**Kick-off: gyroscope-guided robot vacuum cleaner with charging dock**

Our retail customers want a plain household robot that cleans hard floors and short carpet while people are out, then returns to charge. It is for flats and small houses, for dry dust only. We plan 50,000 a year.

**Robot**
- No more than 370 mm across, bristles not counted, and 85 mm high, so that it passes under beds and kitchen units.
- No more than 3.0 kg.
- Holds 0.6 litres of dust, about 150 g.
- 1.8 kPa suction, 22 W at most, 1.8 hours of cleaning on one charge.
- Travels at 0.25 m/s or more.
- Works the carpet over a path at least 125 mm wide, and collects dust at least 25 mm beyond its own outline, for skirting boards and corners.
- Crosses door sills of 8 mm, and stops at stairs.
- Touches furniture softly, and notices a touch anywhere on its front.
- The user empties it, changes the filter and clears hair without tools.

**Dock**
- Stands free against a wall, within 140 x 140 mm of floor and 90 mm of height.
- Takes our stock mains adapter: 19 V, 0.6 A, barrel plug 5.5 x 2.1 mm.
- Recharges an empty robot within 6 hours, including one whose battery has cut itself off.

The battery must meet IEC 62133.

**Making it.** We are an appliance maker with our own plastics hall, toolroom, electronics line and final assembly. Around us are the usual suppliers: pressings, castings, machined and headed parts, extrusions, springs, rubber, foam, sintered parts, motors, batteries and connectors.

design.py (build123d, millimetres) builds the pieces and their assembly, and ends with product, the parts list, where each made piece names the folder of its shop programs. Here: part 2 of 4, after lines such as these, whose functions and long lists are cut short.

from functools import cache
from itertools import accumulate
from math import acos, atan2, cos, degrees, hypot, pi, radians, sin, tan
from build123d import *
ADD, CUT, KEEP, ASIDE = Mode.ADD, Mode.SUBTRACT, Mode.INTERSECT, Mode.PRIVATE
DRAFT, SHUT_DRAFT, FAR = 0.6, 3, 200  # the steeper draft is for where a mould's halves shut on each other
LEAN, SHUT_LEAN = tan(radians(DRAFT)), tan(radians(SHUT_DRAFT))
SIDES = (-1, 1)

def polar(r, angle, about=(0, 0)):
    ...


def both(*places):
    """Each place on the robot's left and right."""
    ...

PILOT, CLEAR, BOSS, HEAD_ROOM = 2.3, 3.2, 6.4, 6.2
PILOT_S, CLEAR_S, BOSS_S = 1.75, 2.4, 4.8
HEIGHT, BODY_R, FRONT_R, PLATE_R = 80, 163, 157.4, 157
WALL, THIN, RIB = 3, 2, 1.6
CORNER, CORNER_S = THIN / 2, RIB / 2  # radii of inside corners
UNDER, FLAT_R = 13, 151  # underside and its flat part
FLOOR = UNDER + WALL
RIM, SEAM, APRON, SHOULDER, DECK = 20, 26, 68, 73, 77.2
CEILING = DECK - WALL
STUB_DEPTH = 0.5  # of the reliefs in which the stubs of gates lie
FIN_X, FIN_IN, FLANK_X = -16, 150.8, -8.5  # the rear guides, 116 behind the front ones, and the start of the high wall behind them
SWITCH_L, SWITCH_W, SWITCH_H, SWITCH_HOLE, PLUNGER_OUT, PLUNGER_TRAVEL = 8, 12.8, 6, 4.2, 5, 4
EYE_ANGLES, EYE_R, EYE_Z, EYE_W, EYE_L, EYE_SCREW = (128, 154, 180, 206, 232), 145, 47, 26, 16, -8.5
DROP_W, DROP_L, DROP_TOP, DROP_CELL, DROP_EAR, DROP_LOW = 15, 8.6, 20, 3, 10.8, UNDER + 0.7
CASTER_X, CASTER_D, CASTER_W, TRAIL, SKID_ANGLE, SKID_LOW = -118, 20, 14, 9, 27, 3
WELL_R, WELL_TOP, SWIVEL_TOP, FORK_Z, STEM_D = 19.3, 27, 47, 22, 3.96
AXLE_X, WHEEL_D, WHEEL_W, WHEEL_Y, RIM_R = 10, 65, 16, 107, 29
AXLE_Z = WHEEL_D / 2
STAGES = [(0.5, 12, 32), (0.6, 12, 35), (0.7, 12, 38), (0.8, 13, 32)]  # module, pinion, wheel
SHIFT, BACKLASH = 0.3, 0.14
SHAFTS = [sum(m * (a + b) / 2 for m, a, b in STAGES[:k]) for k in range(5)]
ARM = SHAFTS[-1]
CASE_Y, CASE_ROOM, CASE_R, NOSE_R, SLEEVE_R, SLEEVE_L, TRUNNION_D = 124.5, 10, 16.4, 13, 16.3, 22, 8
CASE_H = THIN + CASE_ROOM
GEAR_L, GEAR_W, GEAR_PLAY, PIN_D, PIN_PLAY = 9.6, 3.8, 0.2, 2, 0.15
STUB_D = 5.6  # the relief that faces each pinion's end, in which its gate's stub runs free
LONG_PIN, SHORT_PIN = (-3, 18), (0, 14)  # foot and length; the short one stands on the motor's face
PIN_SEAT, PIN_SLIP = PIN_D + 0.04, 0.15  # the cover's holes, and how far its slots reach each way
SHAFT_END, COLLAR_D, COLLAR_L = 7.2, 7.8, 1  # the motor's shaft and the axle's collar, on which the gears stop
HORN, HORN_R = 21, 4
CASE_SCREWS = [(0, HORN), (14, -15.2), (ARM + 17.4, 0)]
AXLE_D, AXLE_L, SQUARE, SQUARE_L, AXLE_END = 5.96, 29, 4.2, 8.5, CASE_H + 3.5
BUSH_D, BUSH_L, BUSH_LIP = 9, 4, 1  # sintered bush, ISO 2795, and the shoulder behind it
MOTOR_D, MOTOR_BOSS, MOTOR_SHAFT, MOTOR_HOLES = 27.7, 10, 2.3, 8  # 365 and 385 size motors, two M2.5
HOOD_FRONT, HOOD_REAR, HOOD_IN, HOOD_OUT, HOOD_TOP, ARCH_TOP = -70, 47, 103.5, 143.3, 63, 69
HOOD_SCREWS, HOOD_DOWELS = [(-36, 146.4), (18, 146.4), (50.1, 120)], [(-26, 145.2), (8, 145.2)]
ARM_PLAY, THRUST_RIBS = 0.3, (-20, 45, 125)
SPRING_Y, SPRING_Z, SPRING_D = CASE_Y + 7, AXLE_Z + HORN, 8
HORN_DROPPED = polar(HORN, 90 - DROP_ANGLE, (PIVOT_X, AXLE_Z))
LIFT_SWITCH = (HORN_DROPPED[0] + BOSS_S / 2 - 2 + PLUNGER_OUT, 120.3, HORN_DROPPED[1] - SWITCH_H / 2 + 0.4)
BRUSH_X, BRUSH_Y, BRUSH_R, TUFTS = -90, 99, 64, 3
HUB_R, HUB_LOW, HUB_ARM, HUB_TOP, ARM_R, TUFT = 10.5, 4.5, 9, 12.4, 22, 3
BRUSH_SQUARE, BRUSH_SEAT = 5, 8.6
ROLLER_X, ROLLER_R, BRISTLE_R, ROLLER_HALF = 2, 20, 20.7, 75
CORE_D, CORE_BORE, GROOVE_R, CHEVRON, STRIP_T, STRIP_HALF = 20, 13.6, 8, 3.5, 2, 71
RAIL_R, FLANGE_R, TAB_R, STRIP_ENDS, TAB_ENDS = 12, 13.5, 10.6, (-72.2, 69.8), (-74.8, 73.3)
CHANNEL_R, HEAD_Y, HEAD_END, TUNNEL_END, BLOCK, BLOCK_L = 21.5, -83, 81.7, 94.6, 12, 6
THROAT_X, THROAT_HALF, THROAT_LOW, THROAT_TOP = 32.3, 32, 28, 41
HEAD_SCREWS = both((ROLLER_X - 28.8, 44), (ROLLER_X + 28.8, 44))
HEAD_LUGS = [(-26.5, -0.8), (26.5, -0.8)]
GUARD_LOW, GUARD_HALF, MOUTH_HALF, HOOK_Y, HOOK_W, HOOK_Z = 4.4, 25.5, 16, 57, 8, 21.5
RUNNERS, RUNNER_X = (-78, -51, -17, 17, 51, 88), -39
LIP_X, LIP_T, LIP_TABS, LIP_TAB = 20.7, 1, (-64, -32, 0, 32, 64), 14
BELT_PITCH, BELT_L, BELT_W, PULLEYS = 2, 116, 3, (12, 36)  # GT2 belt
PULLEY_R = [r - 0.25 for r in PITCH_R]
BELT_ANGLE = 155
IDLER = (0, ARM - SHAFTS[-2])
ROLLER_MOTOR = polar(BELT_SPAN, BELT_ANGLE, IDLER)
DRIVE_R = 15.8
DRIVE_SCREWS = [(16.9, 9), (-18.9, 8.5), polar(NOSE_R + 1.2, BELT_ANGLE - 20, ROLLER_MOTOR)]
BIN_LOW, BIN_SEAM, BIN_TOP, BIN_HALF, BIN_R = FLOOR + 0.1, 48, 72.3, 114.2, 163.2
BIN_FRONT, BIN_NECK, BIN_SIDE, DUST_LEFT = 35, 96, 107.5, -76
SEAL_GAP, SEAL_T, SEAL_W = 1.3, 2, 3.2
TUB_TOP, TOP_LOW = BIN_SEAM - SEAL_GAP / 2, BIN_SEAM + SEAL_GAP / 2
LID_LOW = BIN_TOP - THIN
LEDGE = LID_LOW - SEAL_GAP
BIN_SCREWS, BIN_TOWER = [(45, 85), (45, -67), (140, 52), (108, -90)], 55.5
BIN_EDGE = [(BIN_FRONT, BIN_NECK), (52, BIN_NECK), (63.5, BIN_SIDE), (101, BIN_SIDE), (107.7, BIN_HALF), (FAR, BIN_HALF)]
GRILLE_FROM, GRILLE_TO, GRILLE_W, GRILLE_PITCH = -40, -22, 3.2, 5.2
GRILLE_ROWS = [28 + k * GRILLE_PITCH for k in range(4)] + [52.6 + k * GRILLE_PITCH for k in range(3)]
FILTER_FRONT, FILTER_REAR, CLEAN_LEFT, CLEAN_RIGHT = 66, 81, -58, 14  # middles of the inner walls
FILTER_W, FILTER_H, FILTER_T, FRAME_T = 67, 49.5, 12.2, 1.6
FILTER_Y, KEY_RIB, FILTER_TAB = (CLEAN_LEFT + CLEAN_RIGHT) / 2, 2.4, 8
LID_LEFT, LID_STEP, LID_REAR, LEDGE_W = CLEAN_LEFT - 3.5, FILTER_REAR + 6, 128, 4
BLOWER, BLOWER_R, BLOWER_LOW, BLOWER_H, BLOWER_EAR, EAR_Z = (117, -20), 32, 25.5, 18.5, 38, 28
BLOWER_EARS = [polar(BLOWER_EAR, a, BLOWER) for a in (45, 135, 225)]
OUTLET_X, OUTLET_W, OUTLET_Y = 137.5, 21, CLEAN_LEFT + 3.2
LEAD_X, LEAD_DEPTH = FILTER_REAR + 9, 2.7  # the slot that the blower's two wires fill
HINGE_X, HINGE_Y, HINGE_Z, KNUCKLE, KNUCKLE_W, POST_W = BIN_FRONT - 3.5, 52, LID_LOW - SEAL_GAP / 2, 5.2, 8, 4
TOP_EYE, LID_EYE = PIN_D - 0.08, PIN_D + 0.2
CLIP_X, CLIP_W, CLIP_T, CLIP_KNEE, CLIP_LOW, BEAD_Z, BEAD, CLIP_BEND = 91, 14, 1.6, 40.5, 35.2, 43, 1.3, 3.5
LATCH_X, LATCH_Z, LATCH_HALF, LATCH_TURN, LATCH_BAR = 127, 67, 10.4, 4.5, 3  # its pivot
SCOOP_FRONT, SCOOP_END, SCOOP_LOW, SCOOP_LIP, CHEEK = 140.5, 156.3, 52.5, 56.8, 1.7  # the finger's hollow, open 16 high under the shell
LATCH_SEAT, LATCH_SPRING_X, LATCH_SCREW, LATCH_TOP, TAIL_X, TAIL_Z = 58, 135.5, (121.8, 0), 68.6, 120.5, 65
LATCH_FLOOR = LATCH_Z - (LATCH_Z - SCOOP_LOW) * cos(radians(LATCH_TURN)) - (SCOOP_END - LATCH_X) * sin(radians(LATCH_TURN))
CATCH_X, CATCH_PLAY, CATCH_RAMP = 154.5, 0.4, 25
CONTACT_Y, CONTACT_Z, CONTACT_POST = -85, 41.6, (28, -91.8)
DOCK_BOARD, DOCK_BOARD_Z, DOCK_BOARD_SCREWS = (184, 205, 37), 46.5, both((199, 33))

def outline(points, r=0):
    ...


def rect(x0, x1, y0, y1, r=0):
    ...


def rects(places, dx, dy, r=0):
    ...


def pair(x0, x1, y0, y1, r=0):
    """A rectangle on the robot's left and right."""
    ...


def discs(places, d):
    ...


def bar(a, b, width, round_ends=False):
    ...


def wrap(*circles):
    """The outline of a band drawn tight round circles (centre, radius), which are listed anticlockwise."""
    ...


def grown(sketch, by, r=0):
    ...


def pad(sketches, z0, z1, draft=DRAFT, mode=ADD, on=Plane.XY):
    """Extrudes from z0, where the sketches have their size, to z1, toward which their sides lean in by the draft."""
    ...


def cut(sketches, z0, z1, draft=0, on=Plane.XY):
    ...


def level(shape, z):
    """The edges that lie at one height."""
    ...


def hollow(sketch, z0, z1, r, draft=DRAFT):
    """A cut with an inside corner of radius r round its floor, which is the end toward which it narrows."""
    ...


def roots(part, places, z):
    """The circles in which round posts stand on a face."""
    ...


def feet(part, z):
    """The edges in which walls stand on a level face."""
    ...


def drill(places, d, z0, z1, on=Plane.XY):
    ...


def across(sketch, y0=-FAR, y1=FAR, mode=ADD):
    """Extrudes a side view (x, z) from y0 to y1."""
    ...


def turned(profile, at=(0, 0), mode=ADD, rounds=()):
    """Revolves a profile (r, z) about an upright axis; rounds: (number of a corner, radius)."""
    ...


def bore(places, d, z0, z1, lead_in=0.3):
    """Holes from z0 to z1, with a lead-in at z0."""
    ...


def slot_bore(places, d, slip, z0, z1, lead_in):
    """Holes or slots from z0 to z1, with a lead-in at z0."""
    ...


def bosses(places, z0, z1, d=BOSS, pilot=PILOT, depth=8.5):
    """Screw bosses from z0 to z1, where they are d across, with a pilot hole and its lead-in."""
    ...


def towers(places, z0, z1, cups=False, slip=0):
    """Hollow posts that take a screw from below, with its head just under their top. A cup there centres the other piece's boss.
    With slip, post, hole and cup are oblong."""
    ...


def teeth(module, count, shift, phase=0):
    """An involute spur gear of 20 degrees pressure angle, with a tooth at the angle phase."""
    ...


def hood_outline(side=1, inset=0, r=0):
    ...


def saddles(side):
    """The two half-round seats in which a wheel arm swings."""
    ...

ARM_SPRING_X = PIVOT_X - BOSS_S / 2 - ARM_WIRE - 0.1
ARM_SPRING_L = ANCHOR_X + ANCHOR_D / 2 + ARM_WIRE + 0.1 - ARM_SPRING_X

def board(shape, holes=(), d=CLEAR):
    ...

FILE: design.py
def make_eye_board():
    return board(rects([(0, 0)], EYE_L, EYE_W), [(0, EYE_SCREW)], CLEAR_S)


def make_drop_board():
    return board(rects([(0, 0)], DROP_L, DROP_W))


def make_dock_board():
    front, back, half = DOCK_BOARD
    return board(rect(front, back, -half, half), DOCK_BOARD_SCREWS)


@cache
def make_caster_fork():
    """Its cheeks and middle rib are skids that lift the nose onto a door sill. It turns on a small greased collar."""
    axle_z, inside, nose = CASTER_D / 2, CASTER_W / 2 + 0.4, 1.8 - WELL_R
    with BuildPart() as fork:
        pad(pair(nose + 3, TRAIL + 4.5, inside, inside + 3), FORK_Z, SKID_LOW)
        pad([rect(-6.7, -4.5, -inside - 1, inside + 1), rect(nose, -5, -1.1, 1.1)], FORK_Z, SKID_LOW)
        across(outline([(nose - 1, UNDER + 0.4), polar(28, -SKID_ANGLE, (nose - 1, UNDER + 0.4)), (nose - 1, 0)]), mode=CUT)
        pad(discs([(0, 0)], 2 * WELL_R + 8), FORK_Z, FORK_Z + WALL, 0)
        fillet(feet(fork, FORK_Z), CORNER)
        pad(discs([(0, 0)], 2 * WELL_R - 3), 0, FORK_Z + WALL, 0, KEEP)
        pad(discs([(0, 0)], 9), FORK_Z, WELL_TOP - 0.6)
        pad(discs([(0, 0)], 6), WELL_TOP - 0.6, WELL_TOP, 0)
        bore([(0, 0)], STEM_D - 0.08, FORK_Z, WELL_TOP)
        across(discs([(TRAIL, axle_z)], 2.93), mode=CUT)
    return fork.part


@cache
def make_caster_roller():
    r, half = CASTER_D / 2, CASTER_W / 2
    with BuildPart() as roller:
        with BuildSketch(Plane.XZ) as section:
            with BuildLine():
                ThreePointArc((r - 2, -half), (r, 0), (r - 2, half))
                end = [(r - 2, half), (r - 3.7, half), (r - 3.9, 1), (3.7, 1), (3.5, half), (1.6, half)]
                Polyline(*end, *[(x, -z) for x, z in end[::-1]])
            make_face()
        revolve(section.sketch, Axis.Z)
    return roller.part


STEM_HEAD, STEM_END, STEM_GROOVE = (7, 1.3), SWIVEL_TOP + 2.5, (3.2, SWIVEL_TOP + 0.2, SWIVEL_TOP + 0.85)  # groove for clip DIN 6799


@cache
def make_caster_stem():
    (head_d, head_h), (groove_d, low, high), r = STEM_HEAD, STEM_GROOVE, STEM_D / 2
    with BuildPart() as stem:
        head = [(0, FORK_Z - head_h), (head_d / 2 - 0.3, FORK_Z - head_h), (head_d / 2, FORK_Z - head_h + 0.3), (head_d / 2, FORK_Z), (r, FORK_Z)]
        turned(head + [(r, low), (groove_d / 2, low), (groove_d / 2, high), (r, high), (r, STEM_END - 0.4), (r - 0.4, STEM_END), (0, STEM_END)])
    return stem.part


# ---------------------------------------------------------------- Wheel arms
# The gear cases are drawn with x along the arm, y up and z outward from the motor's face.


def case_outline(inset=0):
    return wrap(((0, 0), NOSE_R - inset), ((ARM, 0), CASE_R + 0.6 - inset))


def case_plate(shape, screws, z0, z1):
    pad(shape, z0, z1)
    pad(discs(screws, BOSS_S + 0.4), z0, z0 + THIN)


def bush_seat(at, z0, z1):
    """The bush is pressed in from a plate's inner face at z0 against a shoulder at z1, and the axle's gear keeps it there."""
    pad(discs([at], BUSH_D + 4), z0, z1)
    depth = abs(z1 - z0) - BUSH_LIP
    bore([at], BUSH_D - 0.08, z0, z0 + (depth if z1 > z0 else -depth), max(0.3, depth - 2.9))
    drill([at], AXLE_D + 0.8, z0, z1)


def pin_seats(pins, cover, sunk=()):
    """The knurled ends of the gears' pins are pressed into the case, to the floor of their holes; the cover slides over their tips.
    It has a round hole for the first, and slots along the line of centres for the others, whose flanks take the teeth's force.
    sunk: the pins whose gears turn their gated end to this plate."""
    for k, (place, (foot, length)) in enumerate(pins):
        depth = STUB_DEPTH * (k in sunk)
        face, floor = (CASE_H, CASE_H + depth) if cover else (THIN, THIN - depth)
        if depth:
            drill([place], STUB_D, face, floor)
        if cover:
            pad(discs([place], PIN_D + 3), CASE_H + 1, CASE_H + BUSH_L + 0.3)
            slot_bore([place], PIN_SEAT, PIN_SLIP if k else 0, floor, foot + length + 0.1, 0.4 if depth else 0.5)
        else:
            if foot < 0:
                pad(discs([place], PIN_D + 2.6), 0, foot - 1.2)
            bore([place], PIN_D - 0.08, floor, foot)


def cover_lip(shape, *zones):
    """Pieces of a lip that enter the case and locate the cover; shape is the case's hollow."""
    with BuildPart() as lip:
        pad(grown(shape, -0.12), CASE_H, CASE_H - 1.2, 5)
        cut(grown(shape, -1.4), CASE_H, CASE_H - 1.2)
        pad(list(zones), CASE_H, CASE_H - 1.2, 0, KEEP)
    return lip.part


def motor_seat(at, angle):
    drill([at], MOTOR_BOSS + 0.2, 0, THIN)
    drill([polar(side * MOTOR_HOLES, angle, at) for side in SIDES], 2.7, 0, THIN)


def horn_outline():
    return wrap(((0, NOSE_R - 4), HORN_R + 1), ((0, HORN), HORN_R))


GEAR_PINS = [((x, 0), size) for x, size in zip(SHAFTS[1:-1], (SHORT_PIN, LONG_PIN, LONG_PIN))]
IDLER_PIN = (IDLER, LONG_PIN)


@cache
def make_left_gear_case():
    with BuildPart() as case:
        pad([horn_outline(), discs([(0, 0)], 2 * SLEEVE_R)], 0, THIN)
        case_plate(case_outline(), CASE_SCREWS, 0, CASE_H)
        hollow(case_outline(1.7), CASE_H, THIN, CORNER_S)
        pad(discs([(0, 0)], 2 * SLEEVE_R), 0, -SLEEVE_L, 0.55)
        # The ends of three ribs bear on the well's inner wall, and keep the tyre off it
        pad([Rot(0, 0, a) * rect(SLEEVE_R - 1.3, SLEEVE_R + 2.1, -1, 1) for a in THRUST_RIBS], 0, HOOD_IN + THIN + ARM_PLAY - CASE_Y, 0.55)
        hollow(discs([(0, 0)], MOTOR_D + 0.3), 0, -SLEEVE_L, CORNER_S, -0.55)
        pad(discs([(0, HORN)], BOSS_S - 0.4), 0, -7)  # the finger that trips the lift switch
        bosses(CASE_SCREWS, THIN - 0.5, CASE_H, BOSS_S, PILOT_S, 9)
        bush_seat((ARM, 0), THIN, THIN - BUSH_L - BUSH_LIP)
        motor_seat((0, 0), 90)
        pin_seats(GEAR_PINS, cover=False, sunk=[1])
        fillet(roots(case, [(x, 0) for x in SHAFTS[2:]], 0) + roots(case, CASE_SCREWS, THIN), CORNER_S)
    return case.part


@cache
def make_left_gear_cover():
    top = CASE_H + THIN
    with BuildPart() as cover:
        case_plate(case_outline(), CASE_SCREWS, CASE_H, top)
        pad(horn_outline(), CASE_H, top)
        ribs = [((0, 0), (ARM - 5, 0)), ((0, 0), (0, HORN - 4)), ((0, 10), (ARM - 2, 5)), ((0, -4), (ARM - 2, -5))]
        pad([bar(a, b, RIB) for a, b in ribs], top - 0.5, top + 1.8)
        pad(discs([(0, 0)], TRUNNION_D + 4), top, HOOD_OUT - THIN - CASE_Y - ARM_PLAY, 0)
        pad(discs([(0, 0)], TRUNNION_D), top, HOOD_OUT - CASE_Y + 0.3)
        cut(discs([(0, 0)], TRUNNION_D - 3.6), CASE_H, HOOD_OUT - CASE_Y - 1.4, DRAFT)
        bush_seat((ARM, 0), CASE_H, CASE_H + BUSH_L)
        pin_seats(GEAR_PINS, cover=True, sunk=[0, 2])
        add(cover_lip(case_outline(1.7), rect(-FAR, -4, -FAR, FAR), rect(ARM - 2, ARM + 10, -FAR, FAR)))
        drill(CASE_SCREWS, CLEAR_S, CASE_H, top)
    return cover.part


def mirrored(part):
    with BuildPart() as other:
        mirror(part, about=Plane.XZ)
    return other.part


def make_right_gear_case():
    return mirrored(make_left_gear_case())


def make_right_gear_cover():
    return mirrored(make_left_gear_cover())


@cache
def make_right_wheel_cover():
    """Closes the wheel well, holds the arm down in its saddles and ends its swing both ways. The spring is hooked in afterwards, through its slot."""
    roof, wall = HOOD_TOP - THIN, HOOD_OUT - THIN + 0.5
    arch = rect(AXLE_X - 21, AXLE_X + 21, HOOD_IN + 0.4, CASE_Y + 2.5, 3)
    switch_x, switch_y, switch_z = LIFT_SWITCH
    with BuildPart() as hood:
        pad(hood_outline(), AXLE_Z, HOOD_TOP)
        pad(arch, roof, ARCH_TOP)
        ears = [bar((x, y), (min(x, HOOD_REAR - THIN), min(y, HOOD_OUT - THIN)), 7.4, True) for x, y in HOOD_SCREWS]
        ears += [bar((x, y), (x, HOOD_OUT - THIN), 6, True) for x, y in HOOD_DOWELS]
        wing = rect(FIN_X - 4, FLANK_X - 0.7, HOOD_OUT - THIN, FIN_IN + 3.8, 1)  # over the bumper's fin
        pad(ears + [wing], AXLE_Z, AXLE_Z + WALL, 0)
        add([turned([(0, AXLE_Z), (1.2, AXLE_Z), (1.2, AXLE_Z - 2.2), (0.8, AXLE_Z - 2.8), (0, AXLE_Z - 2.8)], at, ASIDE) for at in HOOD_DOWELS])
        hollow(hood_outline(inset=THIN, r=1.5), AXLE_Z, roof, CORNER)
        hollow(grown(arch, -1.9), roof - CORNER, ARCH_TOP - THIN, CORNER_S)
        add(saddles(1), mode=CUT)
        drill(HOOD_SCREWS, CLEAR, AXLE_Z, AXLE_Z + WALL)
        case_top = AXLE_Z + CASE_R + 0.6
        pad(rect(AXLE_X - 1.2, AXLE_X + 1.2, CASE_Y + CASE_H - 0.5, wall), roof, case_top)
        stop = HORN_DROPPED[0] + HORN_R - 0.05
        pad(rect(stop, stop + 2.4, CASE_Y + CASE_H - 0.5, wall), roof, HORN_DROPPED[1] - 2)
        bosses([(switch_x + SWITCH_L / 2, switch_y + side * SWITCH_HOLE) for side in SIDES], roof, switch_z + SWITCH_H, BOSS_S, PILOT_S, 8)
        drill([(switch_x + SWITCH_L + 6, switch_y - 3)], 8.5, roof, HOOD_TOP)  # the switch's plug passes it
        cut(rect(ARM_SPRING_X - 1.5, ARM_SPRING_X + ARM_SPRING_L + 1.5, SPRING_Y - SPRING_D / 2 - 0.2, SPRING_Y + SPRING_D / 2 + 0.2), roof, HOOD_TOP)
    return hood.part


def make_left_wheel_cover():
    return mirrored(make_right_wheel_cover())


def gear_wheel(stage, z0, z1):
    """A stage's large wheel, with a gap toward -x; returns the radius out to which it may be thinned to a web."""
    module, _, count = STAGES[stage]
    pad(teeth(module, count, -SHIFT, 180 + 180 / count), z0, z1, 0)
    return module * (count / 2 - 1.25 - SHIFT) - 1.8


def ring_pocket(inner, outer, z0, z1):
    turned([(inner, z0), (outer, z0), (outer - 0.1, z1), (inner + 0.1, z1)], mode=CUT)


def compound_gear(stage):
    module, count, _ = STAGES[stage + 1]
    with BuildPart() as gear:
        rim = gear_wheel(stage, 0.4, 0.4 + GEAR_W)
        pad(teeth(module, count, SHIFT), 0.4 + GEAR_W, GEAR_L, 0)
        pad(discs([(0, 0)], 4.8), 0, 0.4, 0)
        ring_pocket(2.5, rim, 0.4, 2.2)
        bore([(0, 0)], PIN_D + PIN_PLAY, 0, GEAR_L)
    return gear.part


@cache
def make_first_gear():
    return compound_gear(0)


@cache
def make_second_gear():
    return compound_gear(1)


@cache
def make_third_gear():
    return compound_gear(2)


@cache
def make_axle_gear():
    """Pressed on the knurl of a wheel's or the roller's axle, up to its collar."""
    with BuildPart() as gear:
        rim = gear_wheel(3, GEAR_L - 0.4 - GEAR_W, GEAR_L - 0.4)
        pad(discs([(0, 0)], COLLAR_D), GEAR_L, COLLAR_L, 0.55)
        ring_pocket(6.2, rim, GEAR_L - 0.4, GEAR_L - 2.2)
        drill([(0, 0)], BUSH_D + 0.6, GEAR_L - BUSH_LIP, GEAR_L)
        bore([(0, 0)], AXLE_D - 0.08, COLLAR_L, GEAR_L)
    return gear.part


GEAR_Z = THIN + GEAR_PLAY
SHAFT_SEAT = SHAFT_END - GEAR_Z
PINION_L = SHAFT_SEAT + 1


@cache
def make_motor_pinion():
    """Pressed on the motor's knurled shaft, to the floor of its bore."""
    module, count, _ = STAGES[0]
    with BuildPart() as pinion:
        pad(teeth(module, count, SHIFT), 0, PINION_L, 0)
        bore([(0, 0)], MOTOR_SHAFT - 0.08, 0, SHAFT_SEAT)
    return pinion.part


AXLE_TAP, AXLE_DRILL, COLLAR_Z = 5.5, 7.5, GEAR_Z + AXLE_L - AXLE_END


def axle_profile():
    r, top = AXLE_D / 2, COLLAR_Z + COLLAR_L
    collar = [(r, COLLAR_Z), (COLLAR_D / 2, COLLAR_Z), (COLLAR_D / 2, top), (r, top)]
    return [(0, 0), (r - 0.4, 0), (r, 0.4), *collar, (r, AXLE_L - 0.4), (r - 0.4, AXLE_L), (0, AXLE_L)]


@cache
def make_axle():
    """Its square end is at z = 0, tapped M2.5."""
    with BuildPart() as axle:
        r = AXLE_D / 2
        turned(axle_profile())
        cut([Rot(0, 0, 90 * k) * rect(SQUARE / 2, AXLE_D, -r, r) for k in range(4)], 0, SQUARE_L)
        turned([(0, 0), (1.25, 0), (1.25, AXLE_TAP), (1.025, AXLE_TAP), (1.025, AXLE_DRILL), (0, AXLE_DRILL + 0.6)], mode=CUT)
    return axle.part


HUB_SEAT = CASE_Y + AXLE_END - AXLE_L - WHEEL_Y


@cache
def make_wheel_hub():
    mid, web, end = WHEEL_W / 2, HUB_SEAT - 1.7, CASE_Y + THIN - BUSH_L - BUSH_LIP - 0.3 - WHEEL_Y
    with BuildPart() as hub:
        pad([bar(polar(3.5, a), polar(RIM_R - 1.5, a), 1.4) for a in range(0, 360, 60)], web + 1, 11)
        inside = [(0, web), (RIM_R - 2.2, web), (RIM_R - 2.1, 0), (RIM_R - 0.15, 0), (RIM_R, mid - 1), (RIM_R + 1, mid - 1), (RIM_R + 1, mid + 1)]
        turned(inside + [(RIM_R, mid + 1), (RIM_R - 0.15, WHEEL_W), (RIM_R - 2, WHEEL_W), (RIM_R - 2.2, web + THIN), (5, web + THIN), (4.8, end), (0, end)])
        cut(rects([(0, 0)], SQUARE + 0.15, SQUARE + 0.15), HUB_SEAT, HUB_SEAT + SQUARE_L)
        cut(discs([(0, 0)], 6.4), HUB_SEAT + SQUARE_L - 0.3, end, -5)
        drill([(0, 0)], 2.7, web, HUB_SEAT)
    return hub.part


@cache
def make_tyre():
    """Moulded over the hub, with two staggered rows of grooves."""
    r, mid, grooves = WHEEL_D / 2, WHEEL_W / 2, 24
    with BuildPart() as tyre:
        inside = [(RIM_R - 0.15, WHEEL_W), (RIM_R, mid + 1), (RIM_R + 1, mid + 1), (RIM_R + 1, mid - 1), (RIM_R, mid - 1), (RIM_R - 0.15, 0)]
        turned(inside + [(r - 0.3, 0), (r, mid - 1), (r, mid + 1), (r - 0.3, WHEEL_W)])
        for z0, z1, turn in ((0, mid - 1, 0), (WHEEL_W, mid + 1, 0.5)):
            cut([Rot(0, 0, (k + turn) * 360 / grooves) * rect(r - 1.5, r + 1, -1.4, 1.4) for k in range(grooves)], z0, z1, 1)
    return tyre.part


# ---------------------------------------------------------------- Side brushes


@cache
def make_brush_hub():
    """Three arms with a groove for each tuft, and a square socket."""
    arms = [Rot(0, 0, k * 360 / TUFTS) for k in range(TUFTS)]
    with BuildPart() as hub:
        turned([(0, HUB_LOW), (HUB_R - 1.5, HUB_LOW), (HUB_R, HUB_ARM), (HUB_R - 0.3, HUB_TOP), (0, HUB_TOP)])
        pad([turn * rect(5, ARM_R, -3, 3) for turn in arms], HUB_ARM, HUB_LOW, 1)
        cut([turn * rect(8.5, ARM_R + 1, -TUFT / 2 - 0.08, TUFT / 2 + 0.08) for turn in arms], HUB_LOW, HUB_LOW + TUFT, DRAFT)
        turned([(ARM_R - 7, HUB_LOW), (ARM_R + 1, HUB_LOW), (ARM_R + 1, HUB_ARM - 1)], mode=CUT)  # the arms' ends ride up on a sill
        ring_pocket(5, HUB_R - 1.8, HUB_TOP, HUB_ARM - 0.3)
        cut(rects([(0, 0)], BRUSH_SQUARE + 0.15, BRUSH_SQUARE + 0.15), BRUSH_SEAT, HUB_TOP, -DRAFT)
        drill([(0, 0)], 2.7, HUB_LOW, BRUSH_SEAT)
        drill([(0, 0)], 6, HUB_LOW, BRUSH_SEAT - 1.8)
    return hub.part


@cache
def make_tuft():
    """Drawn as the floor bends it."""
    with BuildPart() as tuft:
        with BuildSketch(Plane.YZ.offset(ARM_R)):
            with Locations((0, HUB_LOW + TUFT / 2)):
                Rectangle(TUFT, TUFT)
        with BuildSketch(Plane.YZ.offset(BRUSH_R)):
            with Locations((0, 1.2)):
                Rectangle(8, 2)
        loft(ruled=True)
        cut([outline([(ARM_R + 14, y * 0.55 - 0.05), (BRUSH_R, y - 0.2), (BRUSH_R, y + 0.2), (ARM_R + 14, y * 0.55 + 0.05)]) for y in (-2.4, -0.8, 0.8, 2.4)], 0, HUB_ARM)
        pad(rect(8.7, ARM_R, -TUFT / 2, TUFT / 2), HUB_LOW, HUB_LOW + TUFT, 0)
    return tuft.part


# ---------------------------------------------------------------- Roller head


def channel(r, y0, y1):
    """A half pipe about the roller that stands on the floor, with its end at y1 drafted."""
    foot = r + 0.1
    with BuildPart() as pipe:
        with BuildSketch(Plane.XZ) as section:
            with BuildLine():
                left, right = polar(r, 179, (ROLLER_X, ROLLER_R)), polar(r, 1, (ROLLER_X, ROLLER_R))
                ThreePointArc(left, (ROLLER_X, ROLLER_R + r), right)
                Polyline(right, (ROLLER_X + foot, FLOOR), (ROLLER_X - foot, FLOOR), left)
            make_face()
        extrude(section.sketch, FAR / 2, both=True)
        pad(rect(-FAR, FAR, y0 - 5, y1), FLOOR, DECK, mode=KEEP)
    return pipe.part

def throat_window():
    return rect(-THROAT_HALF + 1, THROAT_HALF - 1, THROAT_LOW, THROAT_TOP, 2)


HEAD_LUG_HOLES = [(ROLLER_X + x, ROLLER_R + z) for x, z in HEAD_LUGS]


@cache
def make_roller_housing():
    tunnel = BLOCK / 2 + 0.3
    with BuildPart() as room:
        add(channel(CHANNEL_R, HEAD_Y - 1, HEAD_END))
        fillet([e for e in room.edges() - level(room, FLOOR) if e.center().Y > ROLLER_HALF], CORNER)
    with BuildPart() as housing:
        add(channel(CHANNEL_R + THIN, HEAD_Y, HEAD_END + THIN))
        pad(rect(ROLLER_X - 2, THROAT_X, -THROAT_HALF - 2.3, THROAT_HALF + 2.3), FLOOR, THROAT_TOP + 4)
        fillet([e for e in housing.edges().filter_by(GeomType.ELLIPSE) if abs(e.center().Y) < HEAD_SCREWS[1][1]], CORNER)
        pad(rect(ROLLER_X - tunnel - THIN, ROLLER_X + tunnel + THIN, HEAD_END, TUNNEL_END + THIN), FLOOR, ROLLER_R + BLOCK / 2 + 2.1)
        end_wall = (housing.edges() - level(housing, FLOOR)).filter_by_position(Axis.Y, HEAD_END + 1, HEAD_END + THIN)
        fillet(end_wall.filter_by_position(Axis.X, ROLLER_X - BLOCK, ROLLER_X + BLOCK).filter_by_position(Axis.Z, FLOOR, ROLLER_R + BLOCK), CORNER)
        pad(rects(both((ROLLER_X, HEAD_SCREWS[1][1])), HEAD_SCREWS[2][0] - HEAD_SCREWS[0][0], 2), FLOOR, FLOOR + 8)
        pad(discs(HEAD_SCREWS, BOSS), FLOOR, FLOOR + 9)
        pad(rect(HEAD_LUG_HOLES[0][0] - 3.3, HEAD_LUG_HOLES[1][0] + 3.3, HEAD_Y - 2, HEAD_Y + 9), FLOOR, HEAD_LUG_HOLES[0][1] + 3.2)
        add(room.part, mode=CUT)
        hollow(rect(ROLLER_X, THROAT_X - THIN, -THROAT_HALF - 0.3, THROAT_HALF + 0.3, 1.5), FLOOR, THROAT_TOP + 2, CORNER)
        hollow(rect(ROLLER_X - tunnel, ROLLER_X + tunnel, HEAD_END - 2, TUNNEL_END, CORNER), FLOOR, ROLLER_R + BLOCK / 2 + 0.1, CORNER_S)
        mouth = tunnel + STUB_DEPTH  # clears the stub of the bearing block's gate, whichever way it is turned
        cut(rect(ROLLER_X - mouth, ROLLER_X + mouth, HEAD_END - 2, HEAD_END + 1.6), FLOOR, ROLLER_R + mouth, DRAFT)
        cut(rect(-FAR, FAR, -FAR, HEAD_Y), 0, DECK)
        cut(throat_window(), THROAT_X - 3, THROAT_X + 1, on=Plane.YZ)
        across(discs(HEAD_LUG_HOLES, PILOT), HEAD_Y, HEAD_Y + 8.2, CUT)
        drill(HEAD_SCREWS, PILOT, FLOOR, FLOOR + 9)
    return housing.part


def drive_outline(inset=0):
    return wrap(((0, 0), DRIVE_R - inset), (IDLER, DRIVE_R - inset), (ROLLER_MOTOR, NOSE_R - inset))


@cache
def make_drive_case():
    """Closes the roller housing's left end. Drawn like a gear case, about the roller's axis."""
    low = FLOOR - ROLLER_R + 0.1
    with BuildPart() as case:
        pad([discs([(0, 0)], 2 * (CHANNEL_R + THIN)), bar(*HEAD_LUGS, 7.2, True)], 0, THIN)
        cut(rect(-FAR, FAR, -FAR, low), 0, THIN, -DRAFT)
        pad(rect(-CHANNEL_R + 0.3, CHANNEL_R - 0.3, UNDER - ROLLER_R, 0), 0, THIN)
        case_plate(drive_outline(), DRIVE_SCREWS, 0, CASE_H)
        hollow(drive_outline(1.6), CASE_H, THIN, CORNER_S)
        bosses(DRIVE_SCREWS, THIN - 0.5, CASE_H, BOSS_S, PILOT_S, 9)
        bush_seat((0, 0), THIN, THIN - BUSH_L - BUSH_LIP)
        motor_seat(ROLLER_MOTOR, BELT_ANGLE + 90)
        pin_seats([IDLER_PIN], cover=False)
        fillet(roots(case, [(0, 0), IDLER], 0) + roots(case, DRIVE_SCREWS, THIN), CORNER_S)
        drill(HEAD_LUGS, CLEAR, 0, THIN)
    return case.part


@cache
def make_drive_cover():
    with BuildPart() as cover:
        case_plate(drive_outline(), DRIVE_SCREWS, CASE_H, CASE_H + THIN)
        bush_seat((0, 0), CASE_H, CASE_H + BUSH_L)
        pin_seats([IDLER_PIN], cover=True)
        add(cover_lip(drive_outline(1.6), rect(ROLLER_MOTOR[0], FAR, IDLER[1] - 2, FAR)))
        drill(DRIVE_SCREWS, CLEAR_S, CASE_H, CASE_H + THIN)
    return cover.part


PULLEY_L, FLANGE_T = BELT_W + 1, 0.9


def pulley(which):
    """Grooves for a GT2 belt, with a flange beyond them."""
    r, count = PULLEY_R[which], PULLEYS[which]
    with BuildSketch() as section:
        Circle(r)
        with PolarLocations(r + 0.3, count):
            SlotCenterToCenter(1, 1.15, mode=CUT)
    pad(section.sketch, 0, PULLEY_L, 0)
    pad(discs([(0, 0)], 2 * r + 2), PULLEY_L, PULLEY_L + FLANGE_T, 0)


@cache
def make_motor_pulley():
    """Pressed on the motor's knurled shaft, to the floor of its bore."""
    with BuildPart() as wheel:
        pulley(0)
        pad(discs([(0, 0)], 5), PULLEY_L + FLANGE_T, PINION_L, 0)
        bore([(0, 0)], MOTOR_SHAFT - 0.08, 0, SHAFT_SEAT)
    return wheel.part


@cache
def make_idler():
    """The large pulley and the pinion that drives the roller's gear, in one."""
    module, count, _ = STAGES[3]
    with BuildPart() as idler:
        pulley(1)
        pad(teeth(module, count, SHIFT), PULLEY_L + FLANGE_T, GEAR_L, 0)
        ring_pocket(2.6, PULLEY_R[1] - 2.4, 0, 2.9)
        bore([(0, 0)], PIN_D + PIN_PLAY, 0, GEAR_L)
    return idler.part


def chevron(width, y0, y1):
    spine = [(CHEVRON - 2 * CHEVRON * abs(y) / STRIP_HALF, y) for y in (y0, 0, y1)]
    return outline([(x + width / 2, y) for x, y in spine] + [(x - width / 2, y) for x, y in spine[::-1]])


def four_times(solid):
    return [Rot(0, 90 * k, 0) * solid for k in range(4)]


def tab_windows(y0):
    """Windows in the core's flange, for the tabs of blades and bristle strips."""
    return four_times(pad(rect(-CHEVRON - 1.5, 1 - CHEVRON, y0, STRIP_ENDS[0] - 0.1), GROOVE_R, TAB_R + 0.2, 0, ASIDE)[0])


def roller_bore():
    """The core's hollow, along y: a seat for the plug, then drafted to the driven end."""
    r, end = CORE_BORE / 2, -ROLLER_HALF + 9
    narrow = r - (ROLLER_HALF - end) * tan(radians(0.5))
    profile = [(0, ROLLER_HALF + 1), (r, ROLLER_HALF + 1), (r, ROLLER_HALF - 3), (narrow, end + 3), (narrow - 2.5, end + 0.5), (0, end)]
    return Rot(-90, 0, 0) * turned(profile, mode=ASIDE)


@cache
def make_roller_core():
    """Its axis is y. Four chevron grooves, 4 deep between rails, a hair guard and a square socket at the driven end."""
    r, end, tip = CORE_D / 2, -ROLLER_HALF, ROLLER_HALF - 1.5
    with BuildPart() as core:
        profile = [(0, end), (4.7, end), (4.9, end + 7), (r - 3, end + 7), (r - 2.8, end), (FLANGE_R, end + 0.3), (FLANGE_R, end + 2), (r, end + 2.4), (r, tip), (0, tip)]
        add(Rot(-90, 0, 0) * turned(profile, mode=ASIDE))
        add(four_times(pad(chevron(STRIP_T + 3, end + 1.8, STRIP_ENDS[1] + 0.1), GROOVE_R - 0.8, RAIL_R, mode=ASIDE)[0]))
        add(roller_bore(), mode=CUT)
        pad(rects([(0, 0)], SQUARE + 0.3, SQUARE + 0.3), -end, -end - 7, DRAFT, CUT, Plane.XZ)
        add(four_times(pad(chevron(STRIP_T + 0.1, STRIP_ENDS[0] - 0.2, tip + 1), GROOVE_R, RAIL_R + 1, -DRAFT, ASIDE)[0]), mode=CUT)
        add(tab_windows(end - 1), mode=CUT)
    return core.part


def roller_strip(r):
    """It is glued along its groove; one tab lies under the core's flange, the other under the plug's collar."""
    pad(chevron(STRIP_T, *STRIP_ENDS), GROOVE_R, r + 0.1, 0)
    pad(chevron(STRIP_T, *TAB_ENDS), GROOVE_R, TAB_R, 0)
    across(discs([(0, 0)], 2 * r), mode=KEEP)


@cache
def make_roller_blade():
    with BuildPart() as blade:
        roller_strip(ROLLER_R - 0.1)
    return blade.part


@cache
def make_bristle_strip():
    """Longer than the blades, so that the floor bends it."""
    with BuildPart() as strip:
        roller_strip(BRISTLE_R)
        cut(rects([(0, y) for y in range(-68, 69, 4)], 20, 0.8), RAIL_R + 0.5, BRISTLE_R)
    return strip.part


@cache
def make_roller_plug():
    """Hair guard of the free end, with a bore for the pin that it turns on and a collar over the strips' tabs."""
    r = CORE_BORE / 2 - 0.05
    with BuildPart() as plug:
        collar = [(FLANGE_R, 0), (FLANGE_R - 0.05, 4.8), (FLANGE_R - 1.65, 4.8), (FLANGE_R - 1.7, 1.5)]
        turned([(0, 0), *collar, (r, 1.5), (r - 0.1, 7.5), (r - 1.6, 7.5), (r - 1.7, 1.7), (3.3, 1.7), (3.2, 8), (0, 8)])
        bore([(0, 0)], 2.92, 0, 8)
    return plug.part


BLOCK_Y = HEAD_END + 0.3
BLOCK_NOSE = BLOCK_Y - ROLLER_HALF - 0.5


@cache
def make_bearing_block():
    with BuildPart() as block:
        pad(rects([(0, 0)], BLOCK, BLOCK, 1), 0, BLOCK_L)
        pad(discs([(0, 0)], 6.4), 0, -BLOCK_NOSE)
        ring_pocket(3.1, 4.7, BLOCK_L, 2)
        bore([(0, 0)], 3.2, -BLOCK_NOSE, BLOCK_L)
    return block.part


def hook_room(top):
    """The guard's hooks taper between its flanks."""
    return pad(rects(both((ROLLER_X, HOOK_Y)), 2 * GUARD_HALF + 4, HOOK_W), UNDER - 0.1, top, SHUT_DRAFT, ASIDE)


@cache
def make_roller_guard():
    """Keeps the roller's bearing block in its seat. Its four hooks are ramped both ways: 25 N pull one end off.
    Runners of 23 degrees lift it onto a door sill."""
    top, left, right, sole = UNDER - 0.1, HEAD_Y + 0.3, TUNNEL_END + 3, GUARD_LOW + THIN
    section = lambda half, foot, z: outline([(ROLLER_X - half, top), (ROLLER_X - foot, z), (ROLLER_X + foot, z), (ROLLER_X + half, top)])
    with BuildPart() as room:
        across(section(GUARD_HALF - 2.2, GUARD_HALF - 4.8, sole))
        pad(rect(-FAR, FAR, left + THIN, right - THIN), top, 0, 2, KEEP)
        fillet(room.edges() - level(room, top), CORNER)
    with BuildPart() as runners:
        across(outline([(RUNNER_X, top), (RUNNER_X, top - 0.4), (ROLLER_X - GUARD_HALF + 3.5, GUARD_LOW), (ROLLER_X - GUARD_HALF + 3.5, top)]))
        pad([rect(-FAR, FAR, y - 1, y + 1) for y in RUNNERS], top, 0, mode=KEEP)
    with BuildPart() as guard:
        across(section(GUARD_HALF, GUARD_HALF - 3.5, GUARD_LOW))
        pad(rect(-FAR, FAR, left, right), top, 0, 2, KEEP)
        add(runners.part)
        add(room.part, mode=CUT)
        cut(rect(ROLLER_X - MOUTH_HALF, ROLLER_X + MOUTH_HALF, -ROLLER_HALF, ROLLER_HALF), GUARD_LOW, sole)
        cut(rects([(LIP_X + LIP_T / 2, y) for y in LIP_TABS], LIP_T + 0.15, LIP_TAB + 0.2), GUARD_LOW, sole)
        back = BLOCK_Y + BLOCK_L + 0.3
        pad([rect(ROLLER_X + x - 0.9, ROLLER_X + x + 0.9, BLOCK_Y + 1, back + 1) for x in (-3.5, 3.5)], sole, ROLLER_R - BLOCK / 2 - 0.1)
        pad(rect(ROLLER_X - 5.5, ROLLER_X + 5.5, back - 0.1, back + 2.2), sole, ROLLER_R + 3)
        for end in SIDES:
            x = lambda more: ROLLER_X + end * (GUARD_HALF + more)
            hook = outline([(x(-1.3), top), (x(0), top), (x(0.09), HOOK_Z - 0.2), (x(0.8), HOOK_Z + 0.5), (x(0.8), HOOK_Z + 0.9), (x(-0.3), HOOK_Z + 3), (x(-1.15), HOOK_Z + 3)])
            with BuildPart(mode=ASIDE) as hooks:
                across(hook)
                add(hook_room(HOOK_Z + 4), mode=KEEP)
            add(hooks.part)
    return guard.part


def die_cut(shape, thickness, window=None):
    with BuildPart() as piece:
        pad(shape, 0, thickness, 0)
        if window:
            cut(window, 0, thickness)
    return piece.part


# Flat pieces cut from rubber or foam: length, width, thickness, and the window's length and width
THROAT_GASKET = (2 * THROAT_HALF + 7, THROAT_TOP - THROAT_LOW + 10, 5, 2 * THROAT_HALF - 3, THROAT_TOP - THROAT_LOW)
OUTLET_GASKET = (OUTLET_W + 1, BLOWER_H + 1, 3, OUTLET_W - 5.5, BLOWER_H - 5.5)
FLAP = (2 * THROAT_HALF + 2, THROAT_TOP - THROAT_LOW + 7, 0.5)
PREFILTER = (FILTER_W - 2 * FRAME_T, FILTER_H - 2 * FRAME_T, 3)
EXHAUST_FOAM = (48, 46, 4)


def flat_piece(length, width, thickness, *window):
    return die_cut(rects([(0, 0)], length, width), thickness, rects([(0, 0)], *window) if window else None)


def make_lip():
    """Five barbed tabs are pulled up through slots of the guard."""
    half, neck, sole = ROLLER_HALF - 0.5, LIP_TAB / 2, GUARD_LOW + THIN
    flank = [(neck, GUARD_LOW), (neck, sole), (neck + 0.8, sole), (neck + 0.8, sole + 0.8), (neck - 0.8, sole + 2.6)]
    tabs = [(y + side * x, z) for y in LIP_TABS[::-1] for side in (1, -1) for x, z in flank[::side]]
    return die_cut(outline([(-half, 0.3), (half, 0.3), (half, GUARD_LOW), *tabs, (-half, GUARD_LOW)]), LIP_T)


def make_throat_gasket():
    return flat_piece(*THROAT_GASKET)


def make_outlet_gasket():
    return flat_piece(*OUTLET_GASKET)


def make_flap():
    return flat_piece(*FLAP)


def make_prefilter():
    return flat_piece(*PREFILTER)


def make_exhaust_foam():
    return flat_piece(*EXHAUST_FOAM)


# ---------------------------------------------------------------- Bin


def bin_outline():
    return outline([(x, -y) for x, y in BIN_EDGE] + BIN_EDGE[::-1])


def bin_rooms(wall, filter_wall=True):
    """Dust chamber of 0.6 litres, exhaust chamber, filter slot and blower room, as they are at the seam."""
    mid = [(BIN_FRONT + 1, BIN_NECK - 1)] + [(x + lead, y - 1) for (x, y), lead in zip(BIN_EDGE[1:], (0.4, 0.4, 0.4, 0.4, 0))]
    partition = [(BIN_FRONT + 1, DUST_LEFT), (FILTER_REAR, DUST_LEFT), (FILTER_REAR, CLEAN_LEFT)]
    dust = partition + [(FILTER_FRONT, CLEAN_LEFT), (FILTER_FRONT, CLEAN_RIGHT), (FAR, CLEAN_RIGHT)] + mid[::-1]
    exhaust = [(x, -y) for x, y in mid] + [(FAR, CLEAN_LEFT)] + partition[::-1]
    ends = (FILTER_FRONT, FILTER_REAR, FAR) if filter_wall else (FILTER_FRONT, FAR)
    rooms = [outline(dust), outline(exhaust)] + [rect(a, b, CLEAN_LEFT, CLEAN_RIGHT) for a, b in zip(ends, ends[1:])]
    return [grown(room, -wall / 2) for room in rooms]


def grille_slots():
    y0, y1 = (BIN_R * sin(radians(a)) for a in (GRILLE_FROM, GRILLE_TO))
    with BuildPart() as grille:
        pad([bar((y0 + GRILLE_W / 2, z), (y1 - GRILLE_W / 2, z), GRILLE_W, True) for z in GRILLE_ROWS], 100, BIN_R + 2, 0, on=Plane.YZ)
        drill([(0, 0)], 2 * (BIN_R - THIN - 0.8), 0, HEIGHT)
    return grille.part


def grille_panel():
    """The shallow recess in which the slots lie."""
    y0, y1 = (BIN_R * sin(radians(a)) for a in (GRILLE_FROM, GRILLE_TO))
    with BuildPart() as panel:
        pad(rect(y0 - 1, y1 + 1.2, GRILLE_ROWS[0] - 3.4, GRILLE_ROWS[-1] + 3), 100, BIN_R + 2, 0, on=Plane.YZ)
        r = BIN_R - 0.5
        turned([(0, 0), (r - BIN_SEAM * LEAN, 0), (r, BIN_SEAM), (r - (HEIGHT - BIN_SEAM) * LEAN, HEIGHT), (0, HEIGHT)], mode=CUT)
    return panel.part


def lid_outline():
    """The lid covers the dust chamber and the filter; blower and exhaust stay shut."""
    corner = BIN_EDGE[3]
    rear = [(LID_STEP, LID_LEFT), (LID_STEP, CLEAN_RIGHT - 1), (LID_REAR, CLEAN_RIGHT - 1), (LID_REAR, corner[0] + corner[1] - LID_REAR)]
    return outline([(BIN_FRONT, LID_LEFT), *rear, *BIN_EDGE[3::-1]])


def bin_mouth(behind):
    """The opening under the lid, which reaches so far behind the filter's slot and spares the boss in its corner."""
    (x, y), front, slot = BIN_SCREWS[0], BIN_FRONT + LEDGE_W, FILTER_REAR - 1.15 + behind
    left, right = CLEAN_LEFT + 1.15, CLEAN_RIGHT - 1.15
    with BuildSketch() as mouth:
        add(grown(lid_outline(), -LEDGE_W))
        add([rect(FILTER_FRONT - 1.5, FAR, -FAR, CLEAN_RIGHT + 3), rect(0, FAR, -FAR, left), rect(0, x + 5.5, y - 5, FAR)], mode=CUT)
        add([rect(FILTER_FRONT + 1.15, slot, left, right), rect(front, slot, CLEAN_LEFT + 5, CLEAN_RIGHT - 5)])
        if behind:
            add(rect(front, slot, left, right))
    return mouth.sketch


def hinge_eyes(y0, y1, d):
    return [solid for side in SIDES for solid in across(discs([(HINGE_X, HINGE_Z)], d), side * y0, side * y1, ASIDE)]


def post_room(top):
    flare = (HINGE_Z - TOP_LOW) * SHUT_LEAN
    return pad(pair(HINGE_X - KNUCKLE, BIN_FRONT + 1 + flare, HINGE_Y - POST_W - flare, HINGE_Y - 0.2 + flare), TOP_LOW, top, SHUT_DRAFT, ASIDE)


def hinge_posts():
    """Two brackets, under which the open lid's edge passes."""
    under = [(BIN_FRONT, TOP_LOW), (BIN_FRONT - 0.2, HINGE_Z - 3.1), (HINGE_X, HINGE_Z - KNUCKLE / 2 + 0.05)]
    with BuildPart() as posts:
        across([outline(under + [(HINGE_X, HINGE_Z), (BIN_FRONT + 1, HINGE_Z), (BIN_FRONT + 1, TOP_LOW)]), discs([(HINGE_X, HINGE_Z)], KNUCKLE)])
        add(post_room(BIN_TOP), mode=KEEP)
    return posts.part


def contact_notch():
    return pad(rects([(BIN_FRONT + 1, CONTACT_Y)], 4, 10), CONTACT_Z, TUB_TOP, -SHUT_DRAFT, ASIDE)


@cache
def make_bin_tub():
    floor, foot = BIN_LOW + THIN, BIN_R - (TUB_TOP - RIM) * LEAN
    with BuildPart() as rooms:
        pad(bin_rooms(THIN), TUB_TOP, floor)
        turned([(0, floor), (foot - 8, floor), (foot - THIN, RIM + 1.2), (BIN_R - THIN, TUB_TOP), (0, TUB_TOP)], mode=KEEP)
        fillet(rooms.edges() - level(rooms, TUB_TOP), CORNER)
    with BuildPart() as tub:
        pad(bin_outline(), TUB_TOP, BIN_LOW)
        fillet(level(tub, BIN_LOW), CORNER + THIN)
        turned([(0, BIN_LOW), (foot - 7.5, BIN_LOW), (foot, RIM), (BIN_R, TUB_TOP), (0, TUB_TOP)], mode=KEEP)
        add(rooms.part, mode=CUT)
        add([grille_slots(), grille_panel()], mode=CUT)
        # Ways for the air and the blower's lead, seats, posts for the top and the bead of the lid's clip
        cut(throat_window(), BIN_FRONT - 1, BIN_FRONT + 3, on=Plane.YZ)
        cut(rect(FILTER_FRONT - 3, FILTER_REAR + 3, CLEAN_LEFT + 5, CLEAN_RIGHT - 5), TUB_TOP, floor + 4, DRAFT)
        cut(rects([(OUTLET_X, CLEAN_LEFT)], OUTLET_W - 5, 6), TUB_TOP, BLOWER_LOW + 2.5, DRAFT)
        cut(rects([(LEAD_X, CLEAN_LEFT)], 1.5, 6), TUB_TOP, TUB_TOP - LEAD_DEPTH, DRAFT)
        add(contact_notch(), mode=CUT)
        bosses(BLOWER_EARS, floor, EAR_Z - 2, depth=8.4)
        towers(BIN_SCREWS, BIN_LOW, BIN_TOWER, cups=True)
        fillet(roots(tub, BLOWER_EARS + BIN_SCREWS, floor), CORNER)
        exhaust = (GRILLE_FROM + GRILLE_TO) / 2 - 1
        pad([Rot(0, 0, exhaust) * r for r in pair(BIN_R - 12.2, BIN_R - 8.2, 13, 14.8)], floor, BIN_SEAM - 6)
        bead = [(BIN_SIDE - 1, BEAD_Z), (BIN_SIDE + BEAD, BEAD_Z), (BIN_SIDE + BEAD, BEAD_Z + 0.5), (BIN_SIDE - 0.1, BEAD_Z + 3.8), (BIN_SIDE - 1, BEAD_Z + 3.8)]
        pad(outline(bead), CLIP_X - 3.5, CLIP_X + 3.5, 0, on=Plane.YZ)
    return tub.part


@cache
def make_bin_top():
    """Screwed on the tub. It closes the blower room and the exhaust for good, and carries lid and latch."""
    crown, half, skin = BIN_R - (BIN_TOP - TOP_LOW) * LEAN, LATCH_HALF + 0.3, 1.7
    front, step, back, sill = LATCH_SCREW[0] - 6.6, SCOOP_FRONT - 1.4, SCOOP_END + 0.8, TOP_LOW + THIN
    with BuildPart() as rooms:
        pad(bin_rooms(THIN), TOP_LOW, LID_LOW)
        turned([(0, TOP_LOW), (BIN_R - THIN, TOP_LOW), (crown - THIN, LID_LOW), (0, LID_LOW)], mode=KEEP)
        cut(grown(lid_outline(), 2.3), LEDGE - THIN, BIN_TOP, -DRAFT)
        cut(rect(front - skin, FAR, -half - skin, CLEAN_RIGHT), LATCH_SEAT - skin, BIN_TOP, -DRAFT)
        cut(rect(step - skin, FAR, -half - skin + (LATCH_SEAT - skin - TOP_LOW) * LEAN, CLEAN_RIGHT), TOP_LOW, LATCH_SEAT, -DRAFT)
        fillet(rooms.edges() - level(rooms, TOP_LOW), CORNER)
    with BuildPart() as top:
        pad(bin_outline(), TOP_LOW, BIN_TOP)
        turned([(0, TOP_LOW), (BIN_R, TOP_LOW), (crown, BIN_TOP), (0, BIN_TOP)], mode=KEEP)
        add(rooms.part, mode=CUT)
        add([grille_slots(), grille_panel()], mode=CUT)
        # Bosses, the filter's windows, the tongue that closes the outlet's notch, and hinge posts
        bosses(BIN_SCREWS, LID_LOW, BIN_TOWER, depth=8.3)
        fillet(roots(top, BIN_SCREWS, LID_LOW) + roots(top, BIN_SCREWS, LEDGE - THIN), CORNER / 2)
        cut(rect(FILTER_FRONT - 3, FILTER_REAR + 3, CLEAN_LEFT + 5, CLEAN_RIGHT - 5), TOP_LOW, LEDGE - THIN, DRAFT)
        pad(rects([(OUTLET_X, CLEAN_LEFT)], OUTLET_W - 5.6, THIN), TOP_LOW, BLOWER_LOW + BLOWER_H - 2.5)
        add(hinge_posts())
        add(hinge_eyes(0, FAR, TOP_EYE), mode=CUT)
        # The lid's recess and mouth, with a notch for the filter's key
        recess = pad(grown(lid_outline(), 0.3), LEDGE, BIN_TOP + 1, -DRAFT, ASIDE)[0]
        add(recess.fillet(CORNER_S, [e for e in level(recess, LEDGE) if e.center().X > BIN_FRONT and e.center().Y < BIN_NECK]), mode=CUT)
        cut(bin_mouth(0), LEDGE - THIN - CORNER, LEDGE)
        cut(rects([(FILTER_REAR, FILTER_Y)], 2 * KEY_RIB - 1, 3.2), LEDGE - THIN, LEDGE)
        # The latch's well, with saddles for its bar, stops for its tails, a peg for its spring and the boss of its keeper
        cut(rect(step, back, -half, half), LATCH_FLOOR, BIN_TOP, -DRAFT)
        hollow(rect(front, step + 3, -half - 0.08, half + 0.08, CORNER), LATCH_SEAT, BIN_TOP, CORNER_S, -DRAFT)
        cut(rect(back - 1, FAR, -half - 0.1, half + 0.1), sill, BIN_TOP, -DRAFT)
        pad(pair(LATCH_X - 3.3, LATCH_X + 3.3, 5, 7.2), LATCH_SEAT, LATCH_TOP - 0.4)
        across(bar((LATCH_X, LATCH_Z), (LATCH_X, BIN_TOP), LATCH_BAR + 0.2, True), -8, 8, CUT)
        pad(pair(TAIL_X - 0.5, TAIL_X + 2, LATCH_HALF - CHEEK, half + 1), LATCH_SEAT, TAIL_Z)
        pad(discs([(LATCH_SPRING_X, 0)], 4.4), LATCH_SEAT, LATCH_SEAT + 2)
        bosses([LATCH_SCREW], LATCH_SEAT, LATCH_TOP, depth=10)
    return top.part


def clip_section():
    """Down the clip's inner face, round its flared finger tab and up its outer face, as (y, z)."""
    inner = lambda z: BIN_SIDE + 0.15 + (LID_LOW - z) * LEAN
    tab = [(BIN_HALF - 1.4, CLIP_LOW), (BIN_HALF - 0.3, CLIP_LOW + 1)]
    return [(inner(LID_LOW), LID_LOW), (inner(CLIP_KNEE), CLIP_KNEE), *tab, (inner(CLIP_KNEE) + CLIP_T, CLIP_KNEE + 0.6), (inner(BIN_TOP) + CLIP_T, BIN_TOP), (inner(LID_LOW), BIN_TOP)]


def clip_window(out):
    return across(rect(CLIP_X - 4, CLIP_X + 4, BEAD_Z - 0.1, BEAD_Z + 4), BIN_SIDE - 0.5, out, ASIDE)


@cache
def make_bin_lid():
    """One clip shuts it; in the robot the shell's ribs lie over it and suction draws it onto its seal."""
    with BuildPart() as lid:
        pad(outline(clip_section()), CLIP_X - CLIP_W, CLIP_X + CLIP_W, 0, on=Plane.YZ)
        pad(rect(CLIP_X - CLIP_W / 2, CLIP_X + CLIP_W / 2, 0, FAR), BIN_TOP, CLIP_LOW - 1, -DRAFT, KEEP)
        add(clip_window(BIN_HALF), mode=CUT)
        pad([lid_outline(), rect(CLIP_X - CLIP_W / 2, CLIP_X + CLIP_W / 2, BIN_SIDE - 1, BIN_SIDE + 1)], LID_LOW, BIN_TOP, 0)
        pad(pair(HINGE_X, BIN_FRONT + 1, HINGE_Y, HINGE_Y + KNUCKLE_W), LID_LOW, BIN_TOP, 0)
        add(hinge_eyes(HINGE_Y, HINGE_Y + KNUCKLE_W, KNUCKLE))
        add(hinge_eyes(HINGE_Y - 1, FAR, LID_EYE), mode=CUT)
    return lid.part


@cache
def make_lid_seal():
    """Soft foam on the ledge round the mouth, which the lid squeezes by a third with about 15 N."""
    with BuildPart() as seal:
        pad(grown(lid_outline(), -0.2), LEDGE, LEDGE + SEAL_T, 0)
        cut(bin_mouth(KEY_RIB + 0.8), LEDGE, LEDGE + SEAL_T)
    return seal.part


@cache
def make_bin_seal():
    """Soft foam on the tub's walls, which the top's screws squeeze by a third."""
    low, high = TUB_TOP, TUB_TOP + SEAL_T
    with BuildPart() as rooms:
        pad(bin_rooms(SEAL_W, filter_wall=False), low, high, 0)
        pad(rect(FILTER_FRONT - 3, FILTER_FRONT + 3, CLEAN_LEFT + 5, CLEAN_RIGHT - 5), low, high, 0)
        pad(rects([(OUTLET_X, CLEAN_LEFT)], OUTLET_W - 5, 6), low, high, 0)
        pad(grown(bin_outline(), -0.2 - SEAL_W), low, high, 0, KEEP)
        pad(discs([(0, 0)], 2 * (BIN_R - SEAL_W) - 1), low, high, 0, KEEP)
    with BuildPart() as seal:
        pad(grown(bin_outline(), -0.2), low, high, 0)
        pad(discs([(0, 0)], 2 * BIN_R - 1), low, high, 0, KEEP)
        add(rooms.part, mode=CUT)
    return seal.part


def scoop_mouth():
    """Its jambs lean more below the bar than the cheeks do above it."""
    mouth = rect(SCOOP_END - 3, SCOOP_END + 2, CHEEK - LATCH_HALF - (LATCH_Z - SCOOP_LIP) * LEAN, LATCH_HALF - CHEEK + (LATCH_Z - SCOOP_LIP) * LEAN)
    return pad(mouth, LATCH_Z, SCOOP_LIP, SHUT_DRAFT, ASIDE) + pad(mouth, LATCH_Z, CEILING + 1, -DRAFT, ASIDE)


@cache
def make_latch():
    """A lever with a hollow for the finger, which presses it down and draws the bin by its lip. Its two cheeks hook behind the shell's catch.
    The push on their ramps turns it open against their slight drag, so it can't jam as the bin goes home."""
    top, tip, face, inside, bridge = LATCH_Z + 2.7, CEILING - 0.2, CATCH_X - CATCH_PLAY, LATCH_HALF - CHEEK, LATCH_X + 4.5
    hook = [(face + 0.4, top), (face, BIN_TOP + 0.3), (face - 0.25, tip), (face - 1.3, tip), (face - 1.3 - (tip - top) / tan(radians(CATCH_RAMP)), top)]
    scoop = [(SCOOP_FRONT, TAIL_Z), (SCOOP_FRONT + 0.15, SCOOP_LOW), (SCOOP_END, SCOOP_LOW), (SCOOP_END + 0.17, LATCH_Z)]
    plan, floor = rect(0, FAR, -LATCH_HALF, LATCH_HALF), SCOOP_LOW + 1.8
    narrow = inside - (SCOOP_LIP - floor) * LEAN
    with BuildPart() as latch:
        pad(plan, LATCH_Z, CEILING)
        pad(plan, LATCH_Z, SCOOP_LOW - 1)
        across(outline([(TAIL_X, top), (TAIL_X, TAIL_Z), *scoop, *hook]), mode=KEEP)
        cut(rect(0, bridge, -inside, inside), TAIL_Z, top)
        hollow(rect(0, SCOOP_FRONT, -inside, inside, CORNER), TAIL_Z, LATCH_Z, CORNER_S, 0)
        hollow(rect(SCOOP_FRONT + 1.9, SCOOP_END - 1.7, -narrow, narrow, CORNER), floor, CEILING + 1, CORNER_S, -DRAFT)
        add(scoop_mouth(), mode=CUT)
        across(discs([(LATCH_X, LATCH_Z)], LATCH_BAR), -inside - 0.5, inside + 0.5)
        pad(discs([(LATCH_SPRING_X, 0)], 4.4), LATCH_Z, LATCH_Z - 1.5)
    return latch.part


@cache
def make_filter_frame():
    """Holds the pleated pack and the foam ahead of it. A rib on its back and a pull tab on its front let it go in one way only."""
    with BuildPart() as frame:
        pad(rects([(0, 0)], FILTER_W, FILTER_H, 1), 0, FILTER_T, 0.5)
        cut(rects([(0, 0)], FILTER_W - 2 * FRAME_T, FILTER_H - 2 * FRAME_T), 0, FILTER_T - 1.2, 0.5)
        cut(rects([(side * (FILTER_W / 4 - 1.5), 0) for side in SIDES], FILTER_W / 2 - 6, FILTER_H - 9, 2), 0, FILTER_T)
        pad(rects([(0, 0)], 1.6, FILTER_H - 11), FILTER_T, FILTER_T + KEY_RIB)
        pad(rect(-8, 8, FILTER_H / 2 - FRAME_T, FILTER_H / 2), 0, -FILTER_TAB)
    return frame.part
